We want a crop-spraying drone for contractors and bigger farms. We're a farm-equipment brand: a contract manufacturer builds it, 20,000 a year, and our dealers repair it with hand tools. It carries 100 L (100 kg) of spray, flies at least 0.08 h on a full tank, and can empty the tank in 4 minutes. Ready to fly with its battery but no liquid, it should weigh 75 kg at most. The operator needs to change from fine to coarse drops in flight. If one motor quits, it should still come down under control.

It lives outdoors at 0 to 40 °C, in dust and spray, and gets hosed down. It takes off from farm tracks, so keep it within 3.6 m each way over the turning rotors, with 100 mm free under the tank and pumps for stubble. For the drive between fields, one person packs it down without tools to 1.5 m wide, 1.7 m long and 1.1 m high. The battery must suit our 52 V field chargers and be swapped in under a minute, gloves on, no tools. It has to notice trees and wires on all sides, follow the crop's height, and work after dark.

Factory cost should stay under $6,500 with one battery, or dealers can't make a margin. The manufacturer does castings, mouldings and machined metal. They can't lay up carbon parts, and their blow moulder only gives an even-walled parison, so don't count on either.

**Design reasoning**

**What a full tank demands**

Take-off mass is 75 + 100 = 175 kg, so each of four arms lifts 175 × 9.81 / 4 = 429 N in hover. For gusts and control I size for twice that, 858 N an arm. The motors below can pull 858 × 20 / 16 = 1,073 N, so the arms must bear that. Other cases are the folded carry and standing full on the ground.

**Lift inside 3.6 m**

1. *Two rotors on each arm, one above the other.* Four single rotors of 1.75 m would fit and sweep 9.6 m², against 7.8 m² for four circles of 1,575 mm, so they would hover on less power. But one dead motor would drop the aircraft. In a pair, the partner can double its torque for seconds and hold its arm. Neighbouring circles pass about 60 mm apart.

2. *Direct drive.* Ideal hover power is 4 × 429^1.5 / √(2 × 1.2 × 1.95) = 16.4 kW; with losses I allow 24 kW. At an estimated 1,650 rpm each rotor needs about 15 N·m, and 15 × 198 / 175 = 17 at the mass I end up with. An outrunner with a 155 × 16 mm stator would give only 15 N·m lasting and 30 peak; 155 × 20 mm gives 18.75 and 37.5, so a gearbox would only add cost and wear. The controllers are built to match, for 118 A lasting and 236 A peak a motor. Two 6004 bearings carry each rotor's 536 N peak thrust.

3. *Moulded blades with a metal root.* Carbon lay-up is out, and moulding suits the cost aim. The blades are glass-filled nylon, in two shots so that the thick part has no voids. Each pulls 4.3 kN in hover at 175 kg and 8.6 × 20 / 16 = 10.75 kN at the motors' peak. A 4.76 mm plate of 7075 forms the eye; beside its first slot it sees 10,750 / (15 × 4.76) = 151 MPa. Each blade turns on a bush, so the rotors fold too.

**Packing down without tools**

4. *Arms fold level, on upright pins.* Folded down, the motors would hang within 50 mm of the ground, in stubble and mud. Front arms swing 135° back, rear arms 141° forward, and they lie side by side in each other's clips. Lift bends the hinge by 1,073 N × 0.576 m = 618 N·m but doesn't turn it. If the 12 mm pin took all of that across its two ears, it would see about 81 MPa in shear.

5. *An over-centre lever locks each hinge.* A threaded collar is slower and can be left half done. Two links pull the halves together with 1.2 kN, set by a screw. A Hall sensor reads the shut lever.

6. *Bought carbon tubes, 56 × 51 mm.* At the rear root pin, 1,073 N × 0.995 m / 4,610 mm³ = 232 MPa. The hole's edge sees about three times the plain tube's stress, or more if most fibres run lengthwise, so the lay-up has to be specified for that and a drilled root bend-tested. Cast flanges and hinge halves are bonded on and cross-pinned or cross-bolted.

**Carrying liquid and people's mistakes**

7. *A frame of box extrusions and sawn corners.* Each corner, turned over, serves the other side: two profiles instead of four castings, which helps cost.

8. *One tank, low under the battery and tall behind the frame.* Blown from an even parison, the deep front lobe would thin to an estimated 0.5 mm. Rotomoulded HDPE keeps 3 mm all round. That is slow, and 80 a day needs several moulds. The rear corners are cut back for the lower rotors' tips.

9. *The tank hangs on four load cells.* They sit under two cross bars between the legs, so the aircraft weighs what is left. Tank and liquid weigh about 107 kg and sit toward the rear, so at 2 g each rear cell, rated at 200 kg, takes 107 × 0.73 / 2 × 2 = 78 kg. The welded HDPE saddles carry the same and have to be tested for creep.

10. *Spinning discs, not pressure nozzles.* Disc speed sets drop size in flight. Two 76 mm discs stand 1.81 m apart on folding booms under the rear rotors. Two canned pumps feed them without shaft seals.

**460 amps and a gloved hand**

11. *The pack drops in from above.* 24,000 W / 52 V = 460 A, so it has a 500 A blade connector whose insert floats 2 mm and is led in by pins. A leaf latch opens by thumb. The handle leaves 52 mm over its well for a glove. The plug is dead until the pack is home and its button is pressed.

12. *Sensors where they see past the rotors.* A tower on the nose holds a turning radar and four cameras. Further radars look back and down, a lidar sits on one cheek, and there are a floodlight and two spotlights.

**Making**

- Die-cast A380, with draft, and bored where a close fit needs it: motor bases, bells, flanges, hinge halves, levers, controller and avionics cases, leg sockets, bar clamps, boom bases, tower bracket.
- Extruded 6063, sawn and drilled: corners, beams, motor mounts, battery guides.
- Forged 6061: hubs and tees, machined where they fit. Leg tubes are bent; cross bars and boom tubes are sawn.
- Stamped: hub caps, root plates, links, bus bars. Headed: hinge and latch pins. Sintered: cams. Turned: shafts and spacers.
- Injection-moulded, with draft: nylon blades, fans, brackets and spray heads; ASA covers; PC-ABS battery case; PBT power box; HDPE tank fittings, welded on.
- Rubber feet and cap seals are moulded; foam gaskets are die-cut.
- Bought: stators, magnet rings, bearings, carbon tubes, cell stack, connectors, pump and atomizer motors, valves, load cells, sensors, fasteners, straps.

**Cables and hoses**

- A pair of 8 mm leads runs from the power box through each arm, close past the hinge pin. Waves in both tubes give the length that folding takes.
- Hoses run from the pumps through the flow meter and inside the boom tubes to the valves.

**Assembly and service**

1. Weld the fittings to the tank; add pumps, meter and spray box.
2. Fit the front bar, side frames, rear bar and load cells. The rear tees are open below, so the rear bar drops out later and the tank leaves rearward.
3. Bond and screw the frame, add power box and avionics, and lower it on to the leg sockets.
4. Build the arms, bolt each on with four M8 and plug it in.
5. Add booms, tower, covers and battery.

**Against the brief**

- Empty mass, 75 kg: missed. The pieces add up to an estimated 87.4 kg before cables. Cables and hoses add an estimated 5 kg, the controllers' heavier parts 0.6, and the bigger pack and connector below about 5, so 98 kg in all. I see no cheap way to shed 23 kg: would the buyer take the heavier aircraft?
- 100 L: to be tested; 100 kg: missed. Volume is an estimate. The motors can carry 175 × 20 / 16 = 219 kg against the 198 needed, where stators 16 mm high would stop at 175. But with the present pack, at 193 kg, hover takes 24,000 × (193 / 175)^1.5 = 27,800 W, which is 535 A through a 500 A connector.
- 0.08 h: missed. 52 × 41 / 24,000 = 0.089 h at 175 kg, less when heavier: 0.077 h at 193 kg with cables, run flat, so 0.069 h with a tenth kept for landing. At 198 kg hover takes 24,000 × (198 / 175)^1.5 = 28,900 W. A taller pack of 55 Ah, about 4.5 kg heavier, would give 0.9 × 52 × 55 / 28,900 = 0.089 h, still to be tested. The tank lies 5 mm below the pack, so its cells can only grow upward, by 196 × 55 / 41 - 196 = 67 mm. Case, lid and latch have to be worked out for that, and how much the pack then hides from the turning radar.
- Empty in 4 minutes, drop size in flight: to be tested.
- Landing after a motor failure: to be tested, with the bigger connector. At 198 kg the partner needs 30 × 198 / 175 = 33.9 N·m and has 30 × 20 / 16 = 37.5; with stators 16 mm high it would have only 30. That peak lasts seconds, so the motor's heating over the whole descent has to be worked out.
- Open within 3.6 m: met, about 3.24 m.
- Folded: met, about 1.33 × 1.50 × 0.975 m against 1.5 × 1.7 × 1.1.
- 100 mm free below: met with the tank empty, about 119 mm under the pump lugs. Whether the full tank's floor, bars and legs together give by more than the spare 19 mm isn't shown; it has to be calculated, with creep.
- 52 V: met, 14 cells × 3.7 V = 51.8 V; the plug's fit to the chargers is to be tested. Folding and battery swap without tools: met, with levers and latches worked by hand; the minute, and folding by one person, are to be tested.
- Obstacles, crop height, night work, 0 to 40 °C, dust and hosing: to be tested.
- Dealer repair with hand tools: to be tested; some nuts leave little room for a spanner, and must be moved or held captive.
- $6,500: not costed, which must be done before release. Moulded blades, direct drive and shared corners serve it.

Weak spots still open:
- The blades need a whirl test at twice the full pull, 2 × 10.75 = 21.5 kN, before anyone flies.
- Full thrust draws 24,000 × 2.5^1.5 / 52 = 1,824 A for seconds through a 500 A connector. It needs a bigger one, rated for those seconds and for hover with the added cells; at 198 kg that takes 28,900 / 52 = 556 A. The pack's window and hood and the socket on the power box have to be worked out round it. Each arm's 200 A plugs take a quarter of the peak, about 456 A, so they need a short-time rating for it or a bigger size. The taller pack's cells, switch and fuse must bear the peak too, at 1,824 / 55 = 33 C.
- The arm clips hold only about half a g sideways, so on a truck the arms want a strap. Two with hand buckles, not in the model yet, are to come in the box, one for each side, to go round its arms and a leg; they must come off before flight, as a loose end could reach the lower rotor.
- The tank's flat top may warp; if first mouldings do, it needs ribs or a crown.
- The two cheek screws bite on only 4.2 mm of plastic, so their lugs need thickening.

The model that follows is still without the taller pack, the bigger connector and the straps; I won't release it before these are in, the cost is worked out, the blades have passed and the buyer has answered on the mass.

design.py (build123d, millimetres) builds the pieces and their assembly, and ends with product, the parts list, where each made piece names the folder of its shop programs. Its other words: bodies: what moves as one, the first standing still; joins: how the copies of a body hold; joints: a tree, each at 0 in the pose drawn; stops: copies that meet at the end of a range; cables: drawn only; order: each copy with the way it comes from, and how far; show: about six seconds of the product at work; bends: pressed aside as the other moves; limbs: a latch, tab or flap that bends as part of its piece; yearly: how many are made in a year; spec: the ratings, loads, sizes and flows of such a product; drives: what moves each axis; tools: tool points with their payload; balances: it walks, flies, swims or balances. Part 1 of 6:

FILE: design.py
"""Agricultural spraying drone: four folding arms, eight coaxial rotors, 100 L tank, two atomizers."""

import math
import re
from collections import defaultdict, namedtuple
from functools import cache

from build123d import *


DRAFT = 1.5
GASKET_T, GASKET_GAP, GASKET_RIM = 1.3, 0.8, 1  # the controller's foam gaskets, the gap that squeezes them, and the rim that stops the lid
FOAM_T, FOAM_GAP = 2, 1.3  # a foam gasket under a thin lid, and the gap that squeezes it
TAP_DRILL = {3: 2.5, 4: 3.3, 5: 4.2, 6: 5.0, 8: 6.8, 10: 8.5}
CLEAR = {3: 3.4, 4: 4.5, 5: 5.5, 6: 6.6, 8: 9.0, 10: 11.0}
PITCH = {3: 0.5, 4: 0.7, 5: 0.8, 6: 1.0, 8: 1.25, 10: 1.5}
ADD, CUT, KEEP = Mode.ADD, Mode.SUBTRACT, Mode.INTERSECT
UP, DOWN, RIGHT, LEFT, BACK, FRONT = (0, 0, 1), (0, 0, -1), (1, 0, 0), (-1, 0, 0), (0, 1, 0), (0, -1, 0)
Bore = namedtuple("Bore", "at along d depth tap thread ream", defaults=(0, 0, False))  # a hole that is drilled, tapped or reamed


def sin(a):
    return math.sin(math.radians(a))


def cos(a):
    return math.cos(math.radians(a))


def tan(a):
    return math.tan(math.radians(a))


def ring_of(r, n, start=0):
    return [(r * cos(start + 360 * k / n), r * sin(start + 360 * k / n)) for k in range(n)]


def corners(a, b):
    return [(a, b), (-a, b), (-a, -b), (a, -b)]


def tapped(at, along, m, thread, through=False):
    """A tapped hole, drilled three pitches deeper than its thread unless it goes through."""
    return Bore(at, along, TAP_DRILL[m], thread + (0 if through else 3 * PITCH[m]), m, thread)

# Motor: z = 0 is the face that stands on the mount, z runs out to the rotor
STATOR_D, STATOR_H, STATOR_BORE, STATOR_Z, SLOTS, POLES = 155, 20, 112, 22, 36, 42
AIR_GAP, MAGNET_T, BACK_IRON = 0.6, 2.4, 1.6
YOKE_D = STATOR_D + 2 * (AIR_GAP + MAGNET_T + BACK_IRON)
BELL_D, BELL_RIM, BELL_TOP, BELL_BOSS, BELL_SEAT, BELL_BORE = 169, 20, 52, 68, 49, 8.5
BASE_D, BASE_RIM, BASE_FLOOR, BASE_SCREWS, BASE_VENTS = 168, 15, 4, (28, 35), 36
SHAFT_D, BEARING_D, BEARING_W, BEARING_RING = 20, 42, 12, 27  # bearing 6004, with C3 play for its two tight seats
BEARING_Z, BEARING_SEAT = (6, 34), BEARING_D - 0.025  # N7; the rings are set with retaining compound
BEARING_FLOAT = 0.05  # the shoulders stand closer than the spacer is long, so that the shaft's screw never loads the balls
SHAFT_END, SHAFT_HEAD, HUB_PILOT, PILOT_TOP = 70, 26, 28, 76  # the shaft guides the bell before its magnets pull, and a spigot centres the hub
FAN_D, FAN_BORE, FAN_TIER, FAN_WALL, FAN_VANES, FAN_SCREWS = 176, 136, 7.5, 1.8, 24, 74
STOCK = 0.4  # left on faces that are machined
GLAND_R, GLAND_PITCH, GLAND_HOLE, PHASE_D = 65, 9, 7.2, 5
BASE_HOLES = [Bore((x, y, 0), UP, CLEAR[5], BASE_FLOOR) for x, y in corners(*BASE_SCREWS)]
DRAIN_D, BASE_DRAINS = 4, corners(4.6, 50.3)  # one for each pocket between the ribs, clear of the mount
GUARD, GUARD_H = (GLAND_R + 6.2, GLAND_R + 11.9), 6  # a guard round the lead gland; its two screws bear on the gland's foot
GUARD_HOLES = [tapped((s * 13.5, GUARD[1] - 0.22, -1.75), (0, -cos(1), sin(1)), 3, 5.5, True) for s in (1, -1)]

# Rotor
ROTOR_D, PIVOTS, HUB_CIRCLE = 1575, 105, 46
HUB_T, HUB_W, CAP_T, ROOT_T, ROOT_R, NECK, SHIM_T = 6, 42, 3.42, 12, 20, 17, 1
POST_D, BUSH_D, ROOT_PLAY = 15, 17, 0.2
GROOVE_FLOOR, RING_D, RING_WALL, RING_H = -3.4, 32, 3, 3.4  # a rubber ring in the root's groove takes up the play and brakes the blade
HUB_H, HUB_STOCK = HUB_T + ROOT_T + 2 * SHIM_T + ROOT_PLAY, 0.8
BLADE_L = (ROTOR_D - PIVOTS) // 2
# from the pivot: station, leading edge, trailing edge, thickness, pitch angle, rise of the leading edge, camber
BLADE = [(6, NECK, -NECK, 12, 0, 0, 0), (28, NECK, -NECK, 12, 0, 0, 0), (52, 18, -18, 12.4, 1, 0.3, 0.3), (82, 24, -27, 13, 9, 4, 2), (116, 34, -52, 12.5, 16, 11, 3), (160, 37, -62, 11.2, 17, 13, 3.5),
         (230, 36, -62, 9.6, 15, 12, 3.5), (320, 33, -56, 8, 12, 9, 3), (430, 28, -47, 6.6, 9.5, 4, 2.5), (540, 23, -38, 5.2, 8, 1, 2), (650, 17, -31, 3.7, 7, -2, 1.4), (BLADE_L - 1, 10, -25, 2.4, 6, -4, 0.8)]
PLATE_T, PLATE_EYE, PLATE_W, PLATE_END = 4.76, 37, 28, 64.5  # a metal plate in the root takes the blade's pull to the bush: 4.7 kN in laden hover, 10.8 kN at full thrust
KEY_W, KEY_L, KEYS = 5, 13, [18 + 12.2 * k for k in range(4)]  # slots that the nylon fills
CORE_START, CORE_END, CORE_SHARE, CORE_PIPS = PLATE_END + 1.5, 520, 0.3, range(100, 501, 100)  # the blade is moulded in two shots, so that its thick part has no voids
HUB_SCREWS = ring_of(HUB_CIRCLE / 2, 4, 45)
BELL_HOLES = [tapped((x, y, BELL_BOSS), DOWN, 6, 13) for x, y in HUB_SCREWS] + [tapped((x, y, BELL_TOP), DOWN, 3, 4, True) for x, y in ring_of(FAN_SCREWS, 4, 45)]
HUB_HOLES = [Bore((x, y, HUB_H), DOWN, CLEAR[6], HUB_H) for x, y in HUB_SCREWS] + [tapped((s * PIVOTS / 2, 0, HUB_H), DOWN, 8, HUB_H, True) for s in (1, -1)]
CAP_HOLES = [(x, y, CLEAR[6]) for x, y in HUB_SCREWS] + [(s * PIVOTS / 2 + x, y, d) for s in (1, -1) for x, y, d in [(0, 0, 8.4), *((u, v, 6) for u, v in ring_of(12.6, 6, 30))]]

# Arms: x runs outward along the tube from the motors' axis, z is up
MOTOR_XY, ARM_Z, TUBE_D, TUBE_WALL, GLUE = 824, 708, 56, 2.5, 0.2
FRONT_ARM, REAR_ARM = (-44, 838), (52, 965)  # the right arm's heading, and its length from the root
MOUNT_W, MOUNT_H, MOTOR_LEAN, MOTOR_SPLAY, ROOT_WALL = 94, 100, 3, 2, 12
FLANGE_W, FLANGE_H, FLANGE_T, FLANGE_FACE, FLANGE_BOLTS, FLANGE_DEEP, FLANGE_COLLAR, SPIGOT_D, FLANGE_PIN = 72, 79.5, 9, 7, (26, 31), 52, 8, 64, 30
WINDOW_D = SPIGOT_D + 0.4
FLANGE_HOLES = [Bore((x, y, FLANGE_T - FLANGE_FACE), DOWN, CLEAR[8], FLANGE_T) for x, y in corners(*FLANGE_BOLTS)] + [Bore((0, s * SPIGOT_D / 2, -FLANGE_PIN), (0, -s, 0), 6, 9, ream=True) for s in (1, -1)]
LEAD_CLAMP_X, BUMPER_X = -26, 22.5

# Arm hinge: x = 0 is the plane where its halves butt, the pin is at +y and the latch at -y
HINGE_X, PIN_Y, PIN_D, HINGE_BUSH_D, KNUCKLE_R, TONGUE, EAR, EAR_BOSS = -576, 36, 12, 14, 14, 29.5, 36.5, 39
FOLD_FRONT, FOLD_REAR, TONGUE_SIDE = 135, 141, 31
INNER_SOCKET, OUTER_SOCKET = (-116, -60), (78, 34)  # mouth and floor
INNER_BOLT, OUTER_BOLT, BOLT_SEAT = -88, 58, 36
LINK_PIN, LEVER_PIN, LATCH_PIN_D, LINK_T, LINK_R, LINK_Z, LUG_T = (-28, -44), (42, -48), 6, 2.66, 7.2, 4.9, 9
CAM_R, CAM_THROW, LEVER_H, LEVER_RIM, LEVER_BACK, LEVER_OPEN, LINK_OPEN = 10, 3, 42, 6.5, -14.5, 108.5, 25
CAM_PAST, LEVER_WALL, LEVER_RIBS = 8, 2.6, (-45, -108)
CAM_AT = (-CAM_THROW * cos(CAM_PAST), CAM_THROW * sin(CAM_PAST))
ANVIL_Y, ANVIL_OUT, LUG_END = LEVER_PIN[1] + CAM_AT[1], 7, 3  # the cam bears on the head of a screw, which is set for 1.2 kN in the links and locked by its nut
CAM_SEAT = LEVER_PIN[0] + CAM_AT[0] - CAM_R - ANVIL_OUT + 0.01
LINK_L = math.dist(LINK_PIN, LEVER_PIN)
LINK_ANGLE = math.degrees(math.atan2(LEVER_PIN[1] - LINK_PIN[1], LEVER_PIN[0] - LINK_PIN[0]))
SENSOR_AT, BUFFER_AT = (-42, 11), (22.5, 14)
CATCH_AT, CATCH_SEAT, CATCH_LEAN, CATCH_W, CATCH_T = (-52, -12.2), -35, 0.6, 7, 0.6  # a spring clip holds the shut lever by a pin
CATCH_OUT, HINGE_POCKET = Vector(-sin(CATCH_LEAN), -cos(CATCH_LEAN), 0), (-78, -56, 20.5, 30)
INNER_HOLES = [Bore((0, PIN_Y, EAR_BOSS), DOWN, PIN_D, 2 * EAR_BOSS + 1, ream=True), Bore((*LINK_PIN, LUG_T / 2), DOWN, LATCH_PIN_D, LUG_T + 1, ream=True),
               *(Bore((INNER_BOLT, 0, s * BOLT_SEAT), (0, 0, -s), CLEAR[6], 12) for s in (1, -1)), Bore((SENSOR_AT[0], -35, SENSOR_AT[1]), BACK, 6.1, 8),
               tapped((CATCH_AT[0], CATCH_SEAT, CATCH_AT[1]), -CATCH_OUT, 3, 9, True)]
OUTER_HOLES = [Bore((0, PIN_Y, TONGUE), DOWN, HINGE_BUSH_D, 2 * TONGUE + 1, ream=True), *(Bore((OUTER_BOLT, 0, s * BOLT_SEAT), (0, 0, -s), CLEAR[6], 12) for s in (1, -1)),
               tapped((LUG_END, ANVIL_Y, 0), RIGHT, 5, CAM_SEAT - LUG_END, True)]
LEVER_HOLES = [Bore((x, 0, LEVER_H / 2), DOWN, LATCH_PIN_D, LEVER_H + 1, ream=True) for x in (0, CATCH_AT[0] - LEVER_PIN[0])]

# Motor controller: x along the arm, z away from the tube's axis
ESC_X, ESC_L, ESC_W, ESC_LID, ESC_RIM, ESC_TOP, ESC_VALLEY, ESC_WALL = -200, 138, 118, 31, 34, 66, 55, 3
ESC_FINS, ESC_FIN_X, ESC_SCREWS, ESC_GLAND, ESC_INLET = 10, (-10, 42), (57.5, 52), (29, 46), 26
ESC_BOARD_Z, BOARD_T, PAD_T = 50.9, 1.6, 1.5  # the gap pad is squeezed by a quarter between the board and the finned floor
ESC_BOARD = [(-50, -54, 3), (51, -54, 3), (51, -46, 2), (63, -46, 3), (63, 46, 3), (51, 46, 2), (51, 54, 3), (-50, 54, 3)]
ESC_END_SCREWS, ESC_PAD_SCREWS, LIGHT_PLUG = [(-46, 50), (-46, -50), (57, 0)], [(16, y) for y in (-50, 0, 50)], (5.5, 49.5)  # a row of screws along the power stage draws the board on to the pad
ESC_BOARD_SCREWS = ESC_END_SCREWS + ESC_PAD_SCREWS
HATCH_X, HATCH_Y, HATCH_L, HATCH_W, HATCH_T, HATCH_SCREWS = 54.8, 29.5, 24.4, 55, 3, (7.6, 22.6)
PHASE_X, PHASE_ROWS = 55.5, (15, 27, 39)
TUBE_PAD_X = 30  # two rubber pads under the lid press the tube into the bracket
ESC_CABLES = [(-1, 4.5, 8), (-1, -4.5, 8), (7, 0, 4), (5.5, 5.2, 3)]
ESC_LEADS = [(-1, 4.5, 5), (-1, -4.5, 5), *((PHASE_X, s * y, 4) for s in (1, -1) for y in PHASE_ROWS)]
ESC_RELIEF = (-7, 5, -10.5, 10.5)  # the floor stands back from the soldered ends of the battery leads
CLIP_X, CLIP_W, CLIP_REACH, BRACKET_L, BRACKET_FLANGE = -276, 14, 76, 128, 4
JAW_GAP, JAW_BACK, JAW_RIB, JAW_TIP, CLIP_WEB = 28.7, 33.6, 39, 27, 3.4  # from the parked tube's axis
JAW_SEAT = (14, 30.4)  # a rubber pad in each front jaw stands 1.6 in the parked tube's way; the rear jaws' thinner buttons only keep it from rattling
ESC_HOLES = ([tapped((x, y, ESC_RIM), UP, 4, 8.5) for x, y in corners(*ESC_SCREWS)] + [tapped((x, y, ESC_BOARD_Z), UP, 3, 5.5) for x, y in ESC_BOARD_SCREWS]
             + [tapped((HATCH_X + x, s * HATCH_Y + y, ESC_TOP), DOWN, 3, 4.5, True) for s in (1, -1) for x, y in corners(*HATCH_SCREWS)]
             + [Bore((ESC_L / 2, s * ESC_GLAND[0] + k * GLAND_PITCH, ESC_GLAND[1]), LEFT, GLAND_HOLE, 4.5) for s in (1, -1) for k in (-1, 0, 1)])
ANTENNA_X = -838

# Frame: four corners with forks, joined by box beams; places are those of the right side
BEAM_W, BEAM_H, BEAM_WALL, BEAM_FLANGE, FORK_L, CHEEK_OUT, CHEEK_IN = 28, 80, 2.4, 10.5, 36, 3, 7
FORK_PLAY, FORK_LEAD = 0.15, 1  # each beam is bonded in its forks, and screwed
SIDE_X, SIDE_Y, CROSS_X, FRONT_Y, REAR_Y = 218, (-164, -20), 140, -222, 46
FRAME_TOP, FRAME_BOTTOM = ARM_Z + BEAM_H / 2, ARM_Z - BEAM_H / 2
FORK_SCREWS = [(u, z) for u in (12, 27) for z in (34.5, -34.5)]  # through the beams' solid flanges
PORTS = [(-24, 41), (-24, -41), (-56, 41), (-56, -41)]  # the leg socket's screws, from the arm's root
LOCK_Y, LOCK_W, LOCK_T, LOCK_SCREW, PANEL_T, PANEL_SCREW, PANEL_Z = (-171, -14), 26, 13, 27, 11.5, 17, 5
DECK_SCREWS = [(SIDE_X, -120), (90, REAR_Y)]
CHIN_SCREW, BATTERY_Y, GUIDE_L, GUIDE_SCREW = 45, -71, 60, 12
LATCH_SCREW = (9, -10)
PILOT = 3.4  # for 4.2 tapping screws

# Landing gear: each side frame is one bent tube in a plane that leans inward
LEG_D, LEG_WALL, LEG_BEND, BAR_D, BAR_WALL = 34.925, 1.6, 70, 25.4, 3
LEG_BORE, BAR_BORE = 35.32, 25.8  # for the coated tubes
TRACK, SKID_Z, GEAR_LEAN, SOCKET_T, SOCKET_L, SOCKET_D, SOCKET_SEAT = 363, 22, 13.8, 6, 98, 43, 23.2
LEG_TOPS, LEG_FEET = (-216, 42), (-352, 540)  # y where the front and rear legs meet the frame and the skid
SKID = [(-189, SKID_Z), (-100, 84), (238, 84), (322, SKID_Z)]
BAR_Z, FOOT_Y, FOOT_L, FOOT_W, FOOT_BOLT, FOOT_GRIP = (402, 305), (-290, 416), 88, 44, (27, 21), 0.7
LEG_DROP, SOCKET_BOLTS, TEE_L, TEE_REACH, TEE_BOLT, TEE_FACE, BAR_END = 26, (48, 80), 92, 78, 58, 30, 26
REAR_BOLTS, REAR_BAR_END, SEAT_CORNER = (44, 68), 32, 5.7  # the rear tees are open below: their bar drops out, and the tank comes off to the rear
CELL_X, CLAMP_L, CLAMP_H, CLAMP_SCREWS, CELL_BOLTS = 123, 58, 18, (22, 18), (7.5, -7.5)
CELL_W, CELL_H, CELL_REACH, POCKET_DEEP = 30, 16, 38, 18  # each load cell hangs under its bar, and is screwed in a saddle that is welded to the tank
SADDLE_W, SADDLE_H, SADDLE_T, SADDLE_WALL, SADDLE_MOUTH, SADDLE_SCREW = 64, 70, 4, 4, 20, 27
TIE_Z, TIED_D = ((520,), (520, 420)), 8

# Covers
SKIN, NOSE_TOP, NOSE_BACK, NOSE_STEP, NOSE_RIM, DECK_H = 2.5, 797, -160, -266, 751, 11
TOWER_Y, TOWER_D, TOWER_TOP_D, TOWER_CAP, HEIGHT, TOWER_WINDOW = -291, 122, 108, 945, 975, (72, 34)
TOWER_SCREWS, RADAR_LEAD, NOSE_GATE = [(47, 0), (-47, 0), (0, -45)], (24, -24), (-24, -24)  # from the tower's axis; a hole in its base clears the nose cover's gate
DUCT_Y, DUCT_D, DUCT_WALL = 45, 8, 1  # a tube takes the cameras' cable past the turning radar
STAND_X, STAND_FRONT, STAND_SKIRT, STAND_WALL, STAND_PORT = 73, -344, 772, 2.6, 20  # a die-cast bracket on the front beam carries the tower and the nose cover
STAND_FOOT, STAND_SCREWS = (94, 5), [(s * 84, FRONT_Y + v) for s in (1, -1) for v in (6.5, -6.5)]
NOSE_WELL, LIMITER_D, CHEEK_SCREWS = 11.4, 9, [(1, (165, -282, 684)), (-1, (116, -335, 690))]
RTK_AT, RTK_BOSS_D, RTK_D, RTK_H = (166, -205), 52, 40, 34
CHEEK = ((179, -265, 753), (0.734, -0.679, 0.03))
CHIN = ((0, -410, 722), (0, -0.89, -0.455))
CHIN_FLOOR, CHIN_BACK = 612, ((0, -206, 668), (0, 1, -0.05))
CHIN_BEVEL = ((55, 0, CHIN_FLOOR), (0.4, 0, -0.917))
NOSE_FACETS = [((0, 0, NOSE_TOP), UP), ((0, -348, NOSE_TOP), (0, -0.55, 0.83)), ((0, -367, 784), (0, -0.82, 0.57)), ((91, -365, 783), (0.587, -0.289, 0.757)),
               ((179, 0, 754), (0.53, 0, 0.848)), CHEEK, ((0, NOSE_BACK, NOSE_RIM), (0, 1, 0.06)), ((0, 0, 560), DOWN), ((193, 0, NOSE_RIM), (1, 0, 0.05))]
DECK = [(195, -258, 3), (243, -210, 10), (243, 6, 20), (257, 34, 8), (200, 84, 8)]
DECK_OPENING = (195, 19)

# Avionics and power: z = 0 is the front beam's face
AVIONICS_L, AVIONICS_W, AVIONICS_H, AVIONICS_SCREWS = 156, 72, 30, (86, 24)
AVIONICS_FLANGE, STRIP_ROWS, STRIP_WINDOW = (2 * AVIONICS_SCREWS[0] + 12, AVIONICS_W + 2, 5), (-19.5, 1), (56, 6.5)
WAYS = [11 * (k - 4.5) for k in range(10)]
FLIGHT_BOARD, FLIGHT_SCREWS, FLIGHT_Z, DAMPER_H = (-72, 72, -30, 30), corners(63, 22), 8, 8
ARM_PLUGS, SENSOR_PLUGS, PLUG_TOP = [(4 + 15 * k, 25) for k in range(4)], [(20, -24), (34, -24), (48, -24), (63, 11)], 4
PACK_PLUG = (-14, 25)
BREATHER_AT, BREATHER_SEAT = (68, -9), 2.5  # a membrane vent gives the barometer the outside pressure
FLIGHT_LEADS = [(-4, -22, 2), (4, -22, 2), (64, -12, 2), (64, -3, 2)]
VISION, VISION_AT, VISION_SCREW = (110, 60, 20), FRONT_Y - 18, 62
POWER_L, POWER_W, POWER_H, POWER_SCREWS, POWER_POSTS = 176, 74, 44, (95, 24), [(x, s * 31) for x in (-82, 0, 82) for s in (1, -1)]
BUS_Z, BUS_T, TAB_T, SOCKET_Z, SOCKET_BOLT, OUTLET_BOLTS = 30, 3.04, 8, 29, 61, (59.5, 11)
INLETS, OUTLETS, OUTLET_L, OUTLET_DEEP, POWER_PLUG = [(20, 15), (36, 15)], [(17 * k, -9) for k in range(1, 5)], 18, 14, (15, 34)
BUS_HOLES = [(x, y, CLEAR[6]) for x, y in INLETS + OUTLETS]
FUSE_SCREW, FUSE_Z, SMALL_OUTLETS = (63, 8), 10, (25.5, 11)

# Battery: z = 0 is the underside of its flange
BATTERY_Z, BATTERY_L, BATTERY_W, BATTERY_DEEP, BATTERY_RIM, LID_H = 765, 320, 156, 208, 370, 30
BATTERY_SCREWS, HANDLE_SCREWS, PLUG_Y, PLUG_H, PLUG_SCREW = (171, 60), (-172, -154, 154, 172), -108, 39.6, 36
LID_Z, HOOD_X, HOOD_FRONT, STACK_H = 3 + FOAM_GAP, 61, -127, 196
STACK_TOP, CHANNELS, CHANNEL_W, CHANNEL_L = SKIN - BATTERY_DEEP + STACK_H, (-90, 0, 90), 9, 60
WELL, WELL_FLOOR, WELL_LEAN = (-112, 112, -34, 48), -3, 2  # under the handle, from the lid's rim; its grille opens only into the air channels
DUCT_SEAL_T, DUCT_SEAL_GAP, BUTTON_AT, PACK_VENT = 4, 2.8, (96, 62), (171, -44)
PLUG_X, PLUG_W, CONNECTOR_X, FLOAT = 48, 21, 56, 2  # the socket's insert floats, and two pins lead it into the plug before the blades meet
BLADES, GUIDE_PIN, SIGNAL_PINS = [s * (8 + 5.5 * k) for s in (1, -1) for k in range(6)], 43, corners(2, 4)
LID_PADS = (138, 30, 11)  # a bumper on each corner of the lid: where it starts in x and y, and its height
TAB_Y, TAB_W, LATCH_W, LATCH_T, LATCH_BITE, LATCH_OPEN = 88, 60, 36, 3, 3, 4  # the latch hooks over a tab on the flange
LATCH_ROOT = ARM_Z + LATCH_SCREW[1] + 15

# Tank: a low lobe under the battery and a tall one behind the frame
TANK_WALL, TANK_R, TANK_TOP, TANK_FLOOR, TANK_FRONT, TANK_BACK = 3, 16, 748, 215, -244, 462
LUG_REACH, LUG_H, LUG_PLATE, LUG_SCREWS, COMPASS_Z = 28, 19, 4, (15, 31), 640
RADAR_Z, RADAR_PITCH, RADAR_PLATE = 236, 40, 3  # the downward radar hangs behind the pumps, with nothing under it
FILLER_Y, FILLER_D, NECK_D, NECK_H, CAP_D, CAP_H, THREAD_PITCH = 252, 172, 184, 23.5, 210, 30, 3
CAP_LIFT, SEAL_T, SEAL_GAP, MOUTH_H, MOUTH_R = 1.5, 3.75, 3, 10, 5  # the cap bears on its seal alone
SEAL_SEAT = NECK_H - CAP_LIFT + SEAL_GAP
KNOB = [(0, -36, 12), (33, 8, 14), (20, 30, 10), (-20, 30, 10), (-33, 8, 14)]
SUMP_Y, SUMP_D, PUMP_DROP, VOLUTE_X, VOLUTE_D, PUMP_LUGS, PUMP_LUG_L, HOSE_D = 232, 44, 52, (40, 62), 56, 38, 13, 12
RECESS_W, RECESS_Y, METER_Z, LEVEL_X, WAIST_Z = 144, -200, 368, 126, 480
BILGE, CLIP_AT, CLIP_OUT, CLIP_L, CLIP_DRAFT = (0.42, -0.09, -0.9), (205, 30, 260), 11, 12, 0.8
UNION_GRIP, UNION_L, FEED_TUBE_D = 12, 34, 10
SPRAY_BOX, SPRAY_BOARD, SPRAY_SCREWS, SPRAY_Z = (150, 94, 28), (-62, 62, -32, 32), corners(57, 27), 555
SPRAY_POSTS, SPRAY_LID_Z = [*corners(68, 40), *corners(37, 40)], SPRAY_BOX[2] + FOAM_GAP
SPRAY_BOARD_Z, BUS_PLUG, RADAR_PLUG, SCALE_PLUG, FLOW_PLUG, COMPASS_PLUG = 11, (28, 25), (41, 25), (15, -3.5), (28, 6), (-32, 27.5)
SPEED_PLUGS, VALVE_PLUGS = [(x, -21) for x in range(-14, 47, 20)], [(56, -6), (56, 10)]
SPRAY_LEADS = [(-46, -24, 2.4), (-39, -24, 2.4), *((x + u, -25, 2) for x in range(-26, 35, 20) for u in (0, 6))]

# Booms: x runs outward from the pivot
BOOM_D, BOOM_WALL, BOOM_L, BOOM_SWEEP, BOOM_FOLD, BOOM_PIVOT = 22.225, 1.2, 622, 27.5, 113.5, 30
BOOM_TONGUE, BOOM_GAP, BOOM_SEAT, BOOM_DOWEL, BOOM_TUBE, HEAD_L, HEAD_W = 9, 1.7, 16.4, 13, (66, 452), 215, 17
KNUCKLE_SCREW, KNUCKLE_PEG, HEAD_PEG, PEG_END = (75, 16), 87, -190, 10  # pegs key the tube, and leave its bore free for hose and cable
HEAD_SCREWS, VALVE_X = [(-138, 28), (-52, 19), (-103, 3), (-203, 14.6), (-203, -14.6)], -118
HEAD = [(-HEAD_L, -20, 5), (-152, -20, 6), (-138, -10, 4), (-98, -8, 6), (-84, 9, 8), (-24, 6), (-10, 6), (-10, 25), (-98, 46, 60), (-152, 43, 20), (-178, 20, 12), (-HEAD_L, 20, 5)]
HEAD_BULGE, COLLAR_SCREW = [(-133, 8), (-94, 8), (-103, 35), (-125, 35)], (-2, 27.5)
RING_Z, MOTOR_END, CONE_Z, DISC_Z, DISC_D, SHROUD_D = (-19, -31), -43, -55, -70, 76, 86
FEED_AT, JETS, JET_D, JET_R = (-33, -49), 12, 2.6, 12.5  # a ring chamber under the motor feeds the disc round its hub

BLADE_POSE = {"front left": (-42, -40.5), "rear left": (37, 38.5), "front right": (40, 42), "rear right": (-35, -38.5)}
PARK = ((160, 168), (0, 0))


# ---------------------------------------------------------------- features

def outline(points):
    """A face from corners (u, v), or (u, v, radius) where the corner is rounded."""
    if sum(a[0] * b[1] - a[1] * b[0] for a, b in zip(points, [*points[1:], points[0]])) < 0:
        points = points[::-1]
    edges, ends = [], []
    for before, here, after in zip([points[-1], *points[:-1]], points, [*points[1:], points[0]]):
        p, r = Vector(*here[:2]), here[2] if len(here) > 2 else 0
        a, b = (Vector(*before[:2]) - p).normalized(), (Vector(*after[:2]) - p).normalized()
        half = a.get_angle(b) / 2
        ends.append((p + a * (r / tan(half)), p + b * (r / tan(half))))
        edges.append(r and Edge.make_three_point_arc(ends[-1][0], p + (a + b).normalized() * (r / sin(half) - r), ends[-1][1]))
    lines = [Edge.make_line(a[1], b[0]) for a, b in zip(ends, [*ends[1:], ends[0]]) if (a[1] - b[0]).length > 1e-6]
    face = Face(Wire([e for e in edges if e] + lines))
    return face if face.normal_at().Z > 0 else -face


def set_in(points, wall):
    """The corners of an anticlockwise outline, set in by a wall; its radii follow."""
    moved = []
    for before, here, after in zip([points[-1], *points[:-1]], points, [*points[1:], points[0]]):
        p, r = Vector(*here[:2]), here[2] if len(here) > 2 else 0
        a, b = (p - Vector(*before[:2])).normalized(), (Vector(*after[:2]) - p).normalized()
        q = p + Vector(UP).cross(a + b) * (wall / (1 + a.dot(b)))
        moved.append((q.X, q.Y, r and max(r - math.copysign(1, a.cross(b).Z) * wall, 0.5)))
    return moved


def tiers(points, *levels):
    """A loft through an outline at several (height, inset)."""
    return Solid.make_loft([(Pos(0, 0, z) * outline(set_in(points, wall))).outer_wire() for z, wall in levels], ruled=True)


def oblong(u0, u1, v0, v1, r=0):
    return outline([(u0, v0, r), (u1, v0, r), (u1, v1, r), (u0, v1, r)])


def disc(d, u=0, v=0):
    return Pos(u, v) * Face(Wire.make_circle(d / 2))


def pad(sketch, start, end, draft=0, mode=ADD, on=Plane.XY):
    """Extrudes a sketch from start to end along the plane's normal; it narrows by the draft on its way."""
    face = on * Pos(0, 0, start) * sketch
    way = on.z_dir * math.copysign(1, end - start)
    return extrude(face if face.normal_at().dot(way) > 0 else -face, abs(end - start), dir=way, taper=draft, mode=mode, clean=False)


def lathe(profile, mode=ADD, at=(0, 0, 0), along=UP):
    """Revolves a profile of (radius, height) corners about an axis."""
    plane = Plane(at, x_dir=DOWN if Vector(along).Z == 0 else None, z_dir=along)
    return revolve(plane * (Plane.XZ * outline(profile)), Axis(at, along), mode=mode, clean=False)


def cone(at, along, d, length, draft=0):
    """A round boss or pin that narrows by the draft, for add()."""
    plane = Plane(at, z_dir=along)
    return Solid.make_cone(d / 2, d / 2 - length * tan(draft), length, plane) if draft else Solid.make_cylinder(d / 2, length, plane)


def block(x0, x1, y0, y1, z0, z1):
    return Solid.make_box(abs(x1 - x0), abs(y1 - y0), abs(z1 - z0), Plane((min(x0, x1), min(y0, y1), min(z0, z1))))


def swept(rows, on=Plane.YZ):
    """A loft through rounded rectangles: (place along the plane's normal, u0, u1, v0, v1, corner radius)."""
    return Solid.make_loft([(on * Pos(0, 0, w) * oblong(*row)).outer_wire() for w, *row in rows], ruled=True)


def rib(u0, u1, v0, v1, start, end, draft=DRAFT, on=Plane.XY):
    """A straight rib that narrows by the draft from start to end, for add()."""
    k = abs(end - start) * tan(draft)
    return swept([(start, u0, u1, v0, v1, 0), (end, u0 + k, u1 - k, v0 + k, v1 - k, 0)], on)


def faceted(planes, inset=0, radius=0):
    """The convex body behind (point, outward normal) planes, each set in by inset, with its edges rounded."""
    solid = block(-1500, 1500, -1500, 1500, -1500, 1500)
    for point, normal in planes:
        normal = Vector(normal).normalized()
        solid = solid.split(Plane(Vector(point) - normal * (inset + radius), z_dir=normal), Keep.BOTTOM)
    return solid.offset_3d([], radius, kind=Kind.ARC) if radius else solid


def blend(builder, body, radius, mode=ADD):
    """Adds or cuts a body and rounds the seam that it leaves."""
    before = builder.part
    add(body, mode=mode)
    fillet(new_edges(before, body, combined=builder.part), radius)


def on_side(planes, side):
    return [((side * x, y, z), (side * u, v, w)) for (x, y, z), (u, v, w) in planes]


def both_sides(planes):
    return planes + on_side([(point, normal) for point, normal in planes if normal[0]], -1)


def drill(bores):
    """Cuts holes; threads are plain at the major diameter, and a blind hole ends in the drill's point."""
    tools = []
    for b in bores:
        r, major = b.d / 2, (b.tap or b.d) / 2
        step = [(major, b.thread), (r, b.thread)] if 0 < b.thread < b.depth else []
        profile = [(0, -0.5), (major, -0.5), *step, (r if step else major, b.depth), (0, b.depth + 0.6 * r)]
        tools.append(Solid.revolve(Plane(b.at, z_dir=b.along) * (Plane.XZ * outline(profile)), 360, Axis(b.at, b.along)))
    add(tools, mode=CUT)


def cored(bores):
    """Short tapered leads, cast where holes are drilled later."""
    add([cone(b.at, b.along, b.d - 0.6, min(b.depth, 2.4 * b.d), 2) for b in bores], mode=CUT)


def turned(profile):
    with BuildPart() as part:
        lathe(profile)
    return part.part


def gasket_outline(l, w, r, band, screws, hole, lobe):
    """A band inside a lid's rim that also closes round each screw."""
    edge = GASKET_RIM + 0.1
    outer, window = (oblong(k - l / 2, l / 2 - k, k - w / 2, w / 2 - k, max(r - k, 1)) for k in (edge, edge + band))
    window = window.cut(*(oblong(*(sorted((x - math.copysign(lobe, x), 2 * x)) if abs(x) > l / 3 else (x - lobe, x + lobe)), *sorted((y - math.copysign(lobe, y), 2 * y)), lobe / 2) for x, y in screws))
    return outer.cut(window, *(disc(hole, x, y) for x, y in screws)).face()


def flat(face, thickness):
    with BuildPart() as part:
        pad(face, 0, thickness)
    return part.part


def sleeve(bore, outside, length):
    return turned([(bore / 2, 0), (outside / 2, 0), (outside / 2, length), (bore / 2, length)])


# ---------------------------------------------------------------- standard parts

@cache
def make_standard(name):
    """Screws, nuts, washers and pins, to their standards' sizes."""
    kind, size = name.split()[:2]
    d, length = (float(v) for v in (size.lstrip("M") + "x0").split("x")[:2])
    r = d / 2
    with BuildPart() as part:
        if kind == "ISO4762":
            head, key = {3: (5.5, 2.5), 4: (7, 3), 5: (8.5, 4), 6: (10, 5), 8: (13, 6), 10: (16, 8)}[d]
            lathe([(0, -length), (0.8 * r, -length), (r, 0.2 * r - length), (r, 0), (head / 2, 0), (head / 2, 0.9 * d), (head / 2 - 0.1 * d, d), (0, d)])
            pad(outline(ring_of(key / 2 / cos(30), 6)), d, 0.45 * d, mode=CUT)
        elif kind == "ISO7380":
            head, key = {3: (5.7, 2), 4: (7.6, 2.5), 5: (9.5, 3), 6: (10.5, 4)}[d]
            lathe([(0, -length), (0.8 * r, -length), (r, 0.2 * r - length), (r, 0), (head / 2, 0), (head / 2, 0.08 * d), (0.45 * head, 0.22 * d), (0.21 * head, 0.55 * d), (0, 0.55 * d)])
            pad(outline(ring_of(key / 2 / cos(30), 6)), 0.55 * d, 0.2 * d, mode=CUT)
        elif kind == "TAPPING":
            lathe([(0, -length), (0.1 * d, -length), (r, 0.8 * d - length), (r, 0), (0.95 * d, 0), (0.95 * d, 0.48 * d), (0.62 * d, 0.83 * d), (0, 0.83 * d)])
            add([block(-r, r, -0.3, 0.3, 0.4 * d, d), block(-0.3, 0.3, -r, r, 0.4 * d, d)], mode=CUT)
        elif kind == "ISO10511":
            flats, body, high = {4: (7, 3.2, 5), 5: (8, 4.7, 6.2), 6: (10, 5.2, 7), 8: (13, 6.8, 9.2), 10: (16, 8.4, 11.4)}[d]
            pad(outline(ring_of(flats / 2 / cos(30), 6)), 0, body)
            lathe([(r, body), (0.47 * flats, body), (0.4 * flats, high), (r, high)])
            add(cone((0, 0, 0), UP, d, high), mode=CUT)
        elif kind == "DIN6799":
            lathe([(r, 0), (1.1 * d, 0), (1.1 * d, 0.7), (r, 0.7)])
            add(block(0, 2 * d, -0.82 * r, 0.82 * r, 0, 0.7), mode=CUT)
        elif kind == "ISO2338":
            lathe([(0, 0), (r - 0.4, 0), (r, 1), (r, length - 1), (r - 0.4, length), (0, length)])
        elif kind == "ISO4017":
            pad(outline(ring_of(4 / cos(30), 6)), 0, 3.5)
            lathe([(0, -length), (0.8 * r, -length), (r, 0.2 * r - length), (r, 0), (0, 0)])
        elif kind == "ISO4035":
            pad(outline(ring_of(4 / cos(30), 6)) - disc(d), 0, 2.5)
        elif kind == "ISO7089":
            lathe([(r + 0.15, 0), (d, 0), (d, 1), (r + 0.15, 1)])
        elif kind == "MAGNET":
            Cylinder(r, length, align=(Align.CENTER, Align.CENTER, Align.MIN))
        elif kind == "FOOT":
            lathe([(0, 0), (r, 0), (r, -0.2), (r - 0.8, -length), (0, -length)])
    return part.part


# ---------------------------------------------------------------- motor and rotor

def base_room():
    """The dish's inside, out to the middle of its wall."""
    top = BEARING_Z[1] + BEARING_W
    return turned([(BEARING_D / 2 + 2, 1.5), (71, 1.5), (BASE_D / 2 - 1.2, BASE_RIM - 3.5), (BASE_D / 2 - 1.2, top), (BEARING_D / 2 + 2, top)])


@cache
def make_motor_base(raw=False):
    """Vented dish with the bearing tube and the stator's seat; the leads leave at +y."""
    s, rb, rs = STOCK * raw, BEARING_SEAT / 2, STATOR_BORE / 2
    low, high, top = BEARING_Z[0] + BEARING_W, BEARING_Z[1] - BEARING_FLOAT, BEARING_Z[1] + BEARING_W
    lean = 0.25 * raw
    seats = [(rb - s + lean / 2, top), (rb - s - lean / 2, high + s), (rb - 2.6, high + s), (rb - 3, low - s), (rb - s - lean / 2, low - s), (rb - s + lean / 2, 0)]
    seat = [(rs + 2.4, BASE_FLOOR - 1), (rs + 1.8, STATOR_Z + s), (rs + s + lean / 2, STATOR_Z + s), (rs + s - lean / 2, STATOR_Z + STATOR_H), (rs - 2.4, STATOR_Z + STATOR_H), (rs - 3.2, BASE_FLOOR)]
    with BuildPart() as part:
        lathe([*seats, (72, 0, 4), (BASE_D / 2 - 0.2, BASE_RIM - 4), (BASE_D / 2, BASE_RIM), (BASE_D / 2 - 2.4, BASE_RIM), (BASE_D / 2 - 2.6, BASE_RIM - 3), (70.8, BASE_FLOOR - 1, 2),
               *seat, (rb + 4.2, BASE_FLOOR, 1), (rb + 3.2, top)])
        add([Rot(0, 0, a) * rib(rb + 2, rs - 1.5, -1.6, 1.6, BASE_FLOOR - 1, 30, 1) for a in range(0, 360, 90)])
        add(swept([(11, -29, 29, *GUARD, 0), (-GUARD_H, -17, 17, GUARD[0] + 0.3, GUARD[1] - 0.3, 0)], Plane.XY) - base_room())
        add([Rot(0, 0, 360 * (k + 0.5) / BASE_VENTS) * rib(75.5, 80.5, -1.8, 1.8, BASE_RIM, -1, 2) for k in range(BASE_VENTS) if k not in range(7, 11)], mode=CUT)
        add([cone((k * GLAND_PITCH, GLAND_R, BASE_FLOOR), DOWN, GLAND_HOLE + 0.3, BASE_FLOOR, 2) for k in (-1, 0, 1)], mode=CUT)
        add([cone((x, y, BASE_FLOOR), DOWN, DRAIN_D, BASE_FLOOR, 3) for x, y in BASE_DRAINS], mode=CUT)
        if not raw:
            drill(BASE_HOLES + GUARD_HOLES)
    return part.part


@cache
def make_motor_shaft():
    r, z = SHAFT_D / 2, BEARING_Z[0]
    with BuildPart() as part:
        lathe([(0, z - 4), (SHAFT_HEAD / 2, z - 4), (SHAFT_HEAD / 2, z), (r, z), (r, SHAFT_END - 0.8), (r - 0.8, SHAFT_END), (0, SHAFT_END)])
        drill([tapped((0, 0, SHAFT_END), DOWN, 8, 16)])
    return part.part


@cache
def make_bearing_spacer():
    return sleeve(SHAFT_D + 0.1, 25.4, BEARING_Z[1] - BEARING_Z[0] - BEARING_W)


@cache
def make_bearing_inner():
    return sleeve(SHAFT_D, BEARING_RING, BEARING_W)


@cache
def make_bearing_outer():
    r, R = BEARING_RING / 2, BEARING_D / 2
    return turned([(r + 0.05, 0.3), (R - 3, 0.3), (R - 3, 0), (R, 0), (R, BEARING_W), (R - 3, BEARING_W), (R - 3, BEARING_W - 0.3), (r + 0.05, BEARING_W - 0.3)])


@cache
def make_stator():
    with BuildPart() as part:
        lathe([(STATOR_BORE / 2 + 0.03, 0), (STATOR_D / 2, 0), (STATOR_D / 2, STATOR_H), (STATOR_BORE / 2 + 0.03, STATOR_H)])
        add([Rot(0, 0, 360 * (k + 0.5) / SLOTS) * block(62, STATOR_D / 2 + 1, -1.2, 1.2, 0, STATOR_H) for k in range(SLOTS)], mode=CUT)
    return part.part


@cache
def make_winding():
    """The end turns of the 36 coils, joined by the wires in the slots."""
    with BuildPart() as part:
        add([Rot(0, 0, 360 * k / SLOTS) * block(61, 75.5, -5, 5, z, z + 4) for k in range(SLOTS) for z in (-4, STATOR_H)]
            + [Rot(0, 0, 360 * (k + 0.5) / SLOTS) * block(62.1, 75, -1.15, 1.15, -2, STATOR_H + 2) for k in range(SLOTS)])
    return part.part


@cache
def make_magnet_ring():
    r = STATOR_D / 2 + AIR_GAP
    with BuildPart() as part:
        lathe([(r, 0), (YOKE_D / 2, 0), (YOKE_D / 2, STATOR_H + 2), (r, STATOR_H + 2)])
        add([Rot(0, 0, 360 * k / POLES) * block(r - 1, r + MAGNET_T, -0.8, 0.8, 0, STATOR_H + 2) for k in range(POLES)], mode=CUT)
    return part.part


def bell_leads():
    return [b._replace(at=Vector(b.at) + Vector(UP) * STOCK) for b in BELL_HOLES[:4]]

@cache
def make_bell(raw=False):
    """Spoked cup that carries the magnet ring and the hub."""
    s, lean, ry, r, rh = STOCK * raw, 0.15 * raw, YOKE_D / 2 + 0.05, SHAFT_D / 2 + 0.01, BEARING_RING / 2
    step, foot, floor, web, deck = STATOR_Z + STATOR_H + 1, BEARING_Z[1] + BEARING_W, SHAFT_END + 0.5, BELL_SEAT - 1, BELL_BOSS - 3.5
    rp = HUB_PILOT / 2 - 0.015
    cast = [(rp + s + lean, BELL_BOSS + s), (rp + s, PILOT_TOP + s), (0, PILOT_TOP + s), (0, floor + 0.5)]
    machined = [(rp, BELL_BOSS), (rp, PILOT_TOP - 0.5), (rp - 0.5, PILOT_TOP), (BELL_BORE / 2, PILOT_TOP), (BELL_BORE / 2, floor + 0.5)]
    with BuildPart() as part:
        lathe([(ry - s + lean, BELL_RIM), (BELL_D / 2 + 0.3, BELL_RIM), (BELL_D / 2 - 0.3, BELL_TOP, 1), (68, BELL_TOP), (67.8, BELL_TOP - 1), (30.5, BELL_TOP - 1), (30, BELL_BOSS + s), *(cast if raw else machined),
               (8, floor + 0.5), (8.3, floor), (r - s - 1.5 * lean, floor), (r - s + lean, foot - s), (rh - 0.4, foot - s),
               (rh + 0.3, deck, 1), (27, deck, 1), (27.6, web, 0.6), (ry - 3.2, web, 1), (ry - 3, step - s), (ry - s - lean, step - s)])
        add([cone((x, y, deck + 1), DOWN, 12.6, 17, 2) for x, y in ring_of(HUB_CIRCLE / 2 + 0.6, 4, 45)])
        add([Rot(0, 0, a) * swept([(BELL_TOP + 1, 38, 65, -15, 15, 8), (web - 1, 38.3, 64.7, -14.7, 14.7, 7.7)], Plane.XY) for a in range(0, 360, 60)], mode=CUT)
        cored(bell_leads()) if raw else drill(BELL_HOLES)
    return part.part


def fan_tier(bore):
    """A plate with radial vanes under it; four of them are bosses for the screws."""
    under = FAN_TIER - FAN_WALL
    lathe([(bore / 2, under), (FAN_D / 2, under), (FAN_D / 2 - 0.1, FAN_TIER), (bore / 2 + 0.1, FAN_TIER)])
    add([Rot(0, 0, 360 * k / FAN_VANES) * rib(FAN_BORE / 2 + 1, FAN_D / 2 - 0.3, -0.8, 0.8, under, 0) for k in range(FAN_VANES)])
    add([cone((x, y, under), DOWN, 7.4, under, DRAFT) for x, y in ring_of(FAN_SCREWS, 4, 45)])
    add([cone((x, y, 0), UP, CLEAR[3] + 0.2, FAN_TIER, 0.6) for x, y in ring_of(FAN_SCREWS, 4, 45)], mode=CUT)


@cache
def make_fan_ring():
    with BuildPart() as part:
        fan_tier(FAN_BORE)
    return part.part


@cache
def make_fan_cover():
    with BuildPart() as part:
        fan_tier(60.4)
    return part.part


def hub_outline(grow=0):
    x, r = PIVOTS / 2 + HUB_W / 2 + grow, HUB_W / 2 + grow
    return [(x, -r, r - 0.5), (x, r, r - 0.5), (34, r, 20), (22, r + 4, 20), (-22, r + 4, 20), (-34, r, 20), (-x, r, r - 0.5), (-x, -r, r - 0.5), (-34, -r, 20), (-22, -r - 4, 20), (22, -r - 4, 20), (34, -r, 20)]


@cache
def make_hub(raw=False):
    """Forged bar with a post for each blade, faced and bored for the bell; the wings of the middle block stop the folded blades."""
    stop = PIVOTS / 2 - NECK - 0.3
    with BuildPart() as part:
        pad(outline(hub_outline(1)), 0, HUB_T, 5)
        add(swept([(HUB_T - 1, -stop - 0.3, stop + 0.3, -21.5, 21.5, 1), (HUB_H, -stop + 0.6, stop - 0.6, -20.6, 20.6, 1)], Plane.XY))
        add([cone((s * PIVOTS / 2, 0, HUB_T), UP, 2 * ROOT_R + 1, HUB_H, -4) for s in (1, -1)], mode=CUT)
        add([cone((s * PIVOTS / 2, 0, HUB_T), UP, POST_D + 2 * raw, HUB_H - HUB_T, 3.2 * raw) for s in (1, -1)])
        add([cone((x, y, HUB_T - 1), UP, 16.6, HUB_H - HUB_T + 1, 4) for x, y in HUB_SCREWS])
        if raw:
            pad(outline(hub_outline(1)), 0, -HUB_STOCK, 5)
            add([cone((0, 0, HUB_H), DOWN, 24, HUB_H - 7, 7), cone((0, 0, -HUB_STOCK), UP, 24, 4 + HUB_STOCK, 7)], mode=CUT)
        else:
            drill([Bore((0, 0, HUB_H), DOWN, HUB_PILOT, HUB_H), *HUB_HOLES])
    return part.part


@cache
def make_hub_cap():
    with BuildPart() as part:
        pad(outline(hub_outline()), 0, CAP_T)
        add([cone((x, y, 0), UP, d, CAP_T) for x, y, d in CAP_HOLES], mode=CUT)
    return part.part


def blade_row(station):
    """The section at a station, on smooth curves through the listed ones."""
    k = max(0, min(len(BLADE) - 2, sum(row[0] <= station for row in BLADE) - 1))
    before, a, b, after = BLADE[max(k - 1, 0)], BLADE[k], BLADE[k + 1], BLADE[min(k + 2, len(BLADE) - 1)]
    span = b[0] - a[0]
    t = max(0, (station - a[0]) / span)
    slopes = [[(q - p) / (end[0] - start[0]) * span * (k > 0) * (start is not BLADE[0]) for p, q in zip(start, end)] for start, end in ((before, b), (a, after))]
    values = [q + n * (t - 1) if t > 1 else p + (q - p) * t * t * (3 - 2 * t) + m * t * (1 - t) ** 2 - n * t * t * (1 - t) for p, q, m, n in zip(a, b, *slopes)]
    return station, *values[1:]


def mean_line(row, f):
    """The point of a blade section's mean line at the share f of its chord."""
    station, lead, trail, thick, pitch, rise, camber = row
    chord = lead - trail
    return Vector(station, lead - f * chord, rise - f * chord * tan(pitch) + 4 * camber * f * (1 - f))


def half_depth(row, f):
    """A cambered section with a 1 mm trailing edge; toward the root it fills out to the flat neck."""
    full = max(0, 1 - row[4] / 7)
    return row[3] * (1.28 * f ** 0.5 * (1 - f) * (1 - full) + 0.44 * (4 * f * (1 - f)) ** 0.35 * full) + 0.5 * f


def aerofoil(row, core):
    """The blade's section, or its core's, which stops short of both edges."""
    first, last = (3 / (row[1] - row[2]), 1 - 1.7 / row[3]) if core else (0, 1)
    points = []
    for a in range(-180, 181, 20):
        f = first + (last - first) * (1 - cos(a)) / 2
        depth = max(CORE_SHARE * half_depth(row, f), 0.7) * (a != 0) if core else half_depth(row, f)
        points.append(mean_line(row, f) + Vector(0, 0, math.copysign(depth, a)))
    skin = Edge.make_spline(points, parameters=list(range(len(points))))
    return Wire([skin, Edge.make_line(points[-1], points[0])])


def blade_loft(start, end, sections, core=False):
    return Solid.make_loft([aerofoil(blade_row(start + (end - start) * (k / sections) ** 1.3), core) for k in range(sections + 1)])


@cache
def blade_body():
    """Both shots together. It turns anticlockwise seen from +z, and lifts toward +z."""
    with BuildPart() as part:
        add(blade_loft(BLADE[0][0], BLADE[-1][0], 26))
        for s in (1, -1):
            add(cone((0, 0, 0), (0, 0, s), 2 * ROOT_R, ROOT_T / 2, DRAFT))
        add(block(0.15 - ROOT_R, -ROOT_R - 1, -5, 5, -ROOT_T, ROOT_T), mode=CUT)
        lathe([(12.2, -ROOT_T / 2), (16.6, -ROOT_T / 2), (16.4, GROOVE_FLOOR), (12.4, GROOVE_FLOOR)], CUT)
        add(cone((0, 0, ROOT_T / 2), DOWN, BUSH_D, ROOT_T), mode=CUT)
    return part.part


def plate_outline():
    r, w, shoulder = PLATE_EYE / 2, PLATE_W / 2, 32
    x = r * tan(shoulder / 2)
    half = [(-r, r, r - 0.1), (x, r, r - 0.1), (x + (r - w) / tan(shoulder), w, 10), (PLATE_END, w, 4)]
    return outline(half + [(x, -y, radius) for x, y, radius in half[::-1]])


def key_slots():
    return [((x, (KEY_W - KEY_L) / 2), (x, (KEY_L - KEY_W) / 2)) for x in KEYS]


def plate_holes():
    return [Bore((0, 0, PLATE_T / 2), DOWN, BUSH_D, PLATE_T + 1, ream=True)]


@cache
def make_root_plate():
    """The blade's eye, with a slotted tang that is keyed in the neck."""
    with BuildPart() as part:
        pad(plate_outline(), -PLATE_T / 2, PLATE_T / 2)
        with BuildSketch() as slots:
            with Locations([(x, 0) for x in KEYS]):
                SlotOverall(KEY_L, KEY_W, rotation=90)
        extrude(slots.sketch, PLATE_T, both=True, mode=CUT)
        drill(plate_holes())
    return part.part


@cache
def core_body():
    """A strip, with pips that hold it in the middle of the second mould."""
    with BuildPart() as part:
        add(blade_loft(CORE_START, CORE_END, 20, True))
        add([cone(mean_line(blade_row(station), f), (0, 0, s), 4, 9, 3) for station in CORE_PIPS for f in (0.2, 0.55) for s in (1, -1)])
    return part.part


@cache
def make_blade_core():
    with BuildPart() as part:
        add(core_body())
        add(blade_body(), mode=KEEP)
    return part.part


@cache
def make_blade_core_left():
    return mirror(make_blade_core(), Plane.XZ)


@cache
def make_blade():
    """The second shot, which fuses to its core and closes round the root plate."""
    with BuildPart() as part:
        add(blade_body())
        add([core_body(), make_root_plate()], mode=CUT)
    return part.part


@cache
def make_blade_left():
    return mirror(make_blade(), Plane.XZ)


@cache
def make_blade_bush():
    return sleeve(POST_D + 0.06, BUSH_D + 0.04, ROOT_T)


@cache
def make_friction_ring():
    return sleeve(RING_D - 2 * RING_WALL, RING_D, RING_H)


@cache
def make_blade_washer():
    return sleeve(POST_D + 0.3, 36, SHIM_T)


# ---------------------------------------------------------------- arms

def carbon_tube(length, holes):
    """Along x from 0, with cross holes (place, direction, diameter, depth)."""
    with BuildPart() as part:
        lathe([(TUBE_D / 2 - TUBE_WALL, 0), (TUBE_D / 2, 0), (TUBE_D / 2, length), (TUBE_D / 2 - TUBE_WALL, length)], along=RIGHT)
        add([cone(Vector(x, 0, 0) + Vector(way) * 30, -Vector(way), d, depth) for x, way, d, depth in holes], mode=CUT)
    return part.part


def inner_tube(arm, *holes):
    length = arm[1] + FLANGE_DEEP + HINGE_X + INNER_SOCKET[1]
    return carbon_tube(length, [(FLANGE_DEEP - FLANGE_PIN, UP, 6, 60), (length + INNER_BOLT - INNER_SOCKET[1], UP, CLEAR[6], 60), *holes])


@cache
def make_front_tube():
    return inner_tube(FRONT_ARM)


@cache
def make_rear_tube():
    return inner_tube(REAR_ARM, (REAR_ARM[1] + FLANGE_DEEP + ANTENNA_X, DOWN, 6, 10))


@cache
def make_outer_tube():
    start = HINGE_X + OUTER_SOCKET[1]
    length = -MOUNT_W / 2 - FLANGE_FACE + FLANGE_DEEP - start
    return carbon_tube(length, [(OUTER_BOLT - OUTER_SOCKET[1], UP, CLEAR[6], 60), (length - FLANGE_DEEP + FLANGE_PIN, UP, 6, 60), (ESC_X - start, BACK, ESC_INLET, 20)])


def socket_profile(mouth, floor, raw):
    """A tube's socket as (radius, place): cast tapered and small, then bored."""
    r = (TUBE_D + GLUE) / 2
    return [(r - 0.4 * raw, mouth), (r - raw * (0.4 + abs(mouth - floor) * tan(0.8)), floor)]


@cache
def make_arm_flange(raw=False):
    """Ends a tube at the frame and at the motor mount; z runs along the tube, away from the bolted face."""
    end = -FLANGE_DEEP - 3
    with BuildPart() as part:
        pad(oblong(-FLANGE_W / 2, FLANGE_W / 2, -FLANGE_H / 2, FLANGE_H / 2, 6), -FLANGE_FACE, FLANGE_T - FLANGE_FACE, 1.1)
        lathe([(0, end), (SPIGOT_D / 2 - 0.7, end), (SPIGOT_D / 2, -FLANGE_FACE), (31.6, 0), (31, FLANGE_COLLAR), (0, FLANGE_COLLAR)])
        lathe([(0, FLANGE_COLLAR), *socket_profile(FLANGE_COLLAR, -FLANGE_DEEP, raw), (24, -FLANGE_DEEP), (23.8, end), (0, end)], CUT)
        cored(FLANGE_HOLES[:4]) if raw else drill(FLANGE_HOLES)
    return part.part


def motor_seat(side, splay):
    """Where the upper (1) or lower (-1) motor stands on the mount: it leans inboard, and the pair opens toward y = splay."""
    return Rot(0, -MOTOR_LEAN, 0) * Rot(90 - 90 * side, 0, 0) * Pos(0, 0, MOUNT_H / 2) * Rot(side * splay * MOTOR_SPLAY, 0, 0)


def mount_section():
    w, x, y = MOUNT_W / 2, *BASE_SCREWS
    half = [(-w + ROOT_WALL, y - 6, 2), (-x + 7, y - 6, 3), (-x + 7, w - 2.5, 2), (x - 7, w - 2.5, 2), (x - 7, y - 6, 3), (w - 2.5, y - 13, 2)]
    outer = [(-w, w - 10, 3), (-w + 10, w, 3), (x + 3, w, 3), (w, y - 6, 3)]
    return outline(outer + [(u, -v, r) for u, v, r in outer[::-1]]) - outline(half + [(u, -v, r) for u, v, r in half[::-1]])


def mount_holes(splay):
    seats = [Plane(motor_seat(side, splay)) for side in (1, -1)]
    return ([tapped(seat.from_local_coords((x, y, 0)), -seat.z_dir, 5, 10) for seat in seats for x, y in corners(*BASE_SCREWS)]
            + [tapped((-MOUNT_W / 2, y, z), RIGHT, 8, 15) for y, z in corners(*FLANGE_BOLTS)]
            + [tapped((LEAD_CLAMP_X, s * MOUNT_W / 2, 0), (0, -s, 0), 4, 8) for s in (1, -1)] + [Bore((MOUNT_W / 2, 0, z), LEFT, d, 3) for z, d in ((0, 6), (17, 2.5), (-17, 2.5))])


def mount(splay):
    with BuildPart() as part:
        pad(mount_section(), -MOUNT_H, MOUNT_H)
        add([motor_seat(side, splay) * block(-80, 80, -80, 80, 0, 80) for side in (1, -1)], mode=CUT)
        add(cone((-MOUNT_W / 2, 0, 0), RIGHT, WINDOW_D, 30), mode=CUT)
        drill(mount_holes(splay))
    return part.part


@cache
def make_motor_mount():
    return mount(1)


@cache
def make_motor_mount_mirrored():
    return mount(-1)


@cache
def make_arm_light():
    with BuildPart() as part:
        add(swept([(0, -24, 24, -15, 15, 5), (5, -23, 23, -14, 14, 4)], Plane.XY))
        add(swept([(5, -11, 11, -11, 11, 4), (9, -9, 9, -9, 9, 3)], Plane.XY))
        add([cone((x, 0, 0), UP, 3.2, 5) for x in (17, -17)], mode=CUT)
    return part.part


@cache
def make_lead_clamp():
    """A bridge that holds both groups of phase leads against the mount."""
    with BuildPart() as part:
        pad(oblong(-8, 8, -27, 27, 3), PHASE_D + 0.5, PHASE_D + 4, 4)
        add(cone((0, 0, PHASE_D + 0.5), DOWN, 9.6, PHASE_D + 0.5, 2))
        add([rib(-7, 7, y - 1.5, y + 1.5, PHASE_D + 0.5, 0, 2) for y in (23.5, -23.5)])
        add(cone((0, 0, PHASE_D + 4), DOWN, CLEAR[4] + 0.2, PHASE_D + 4, 0.6), mode=CUT)
    return part.part


@cache
def make_mount_bumper():
    return tiers([(u, v, 3) for u, v in ((-8, -23), (8, -23), (8, 23), (-8, 23))], (0, 0), (3, 0.15), (4, 1))


@cache
def make_lead_gland():
    """Three strain reliefs on one foot; their sleeves line the holes."""
    with BuildPart() as part:
        pad(oblong(-17, 17, -6, 6, 3), 0, 3.5, 4)
        add([cone((k * GLAND_PITCH, 0, 3.5), UP, 7.8, 11, 2) for k in (-1, 0, 1)])
        add([cone((k * GLAND_PITCH, 0, 0), DOWN, GLAND_HOLE - 0.1, 4, 1) for k in (-1, 0, 1)])
        add([cone((k * GLAND_PITCH, 0, -4), UP, PHASE_D + 0.35, 18.5, 0.6) for k in (-1, 0, 1)], mode=CUT)
    return part.part
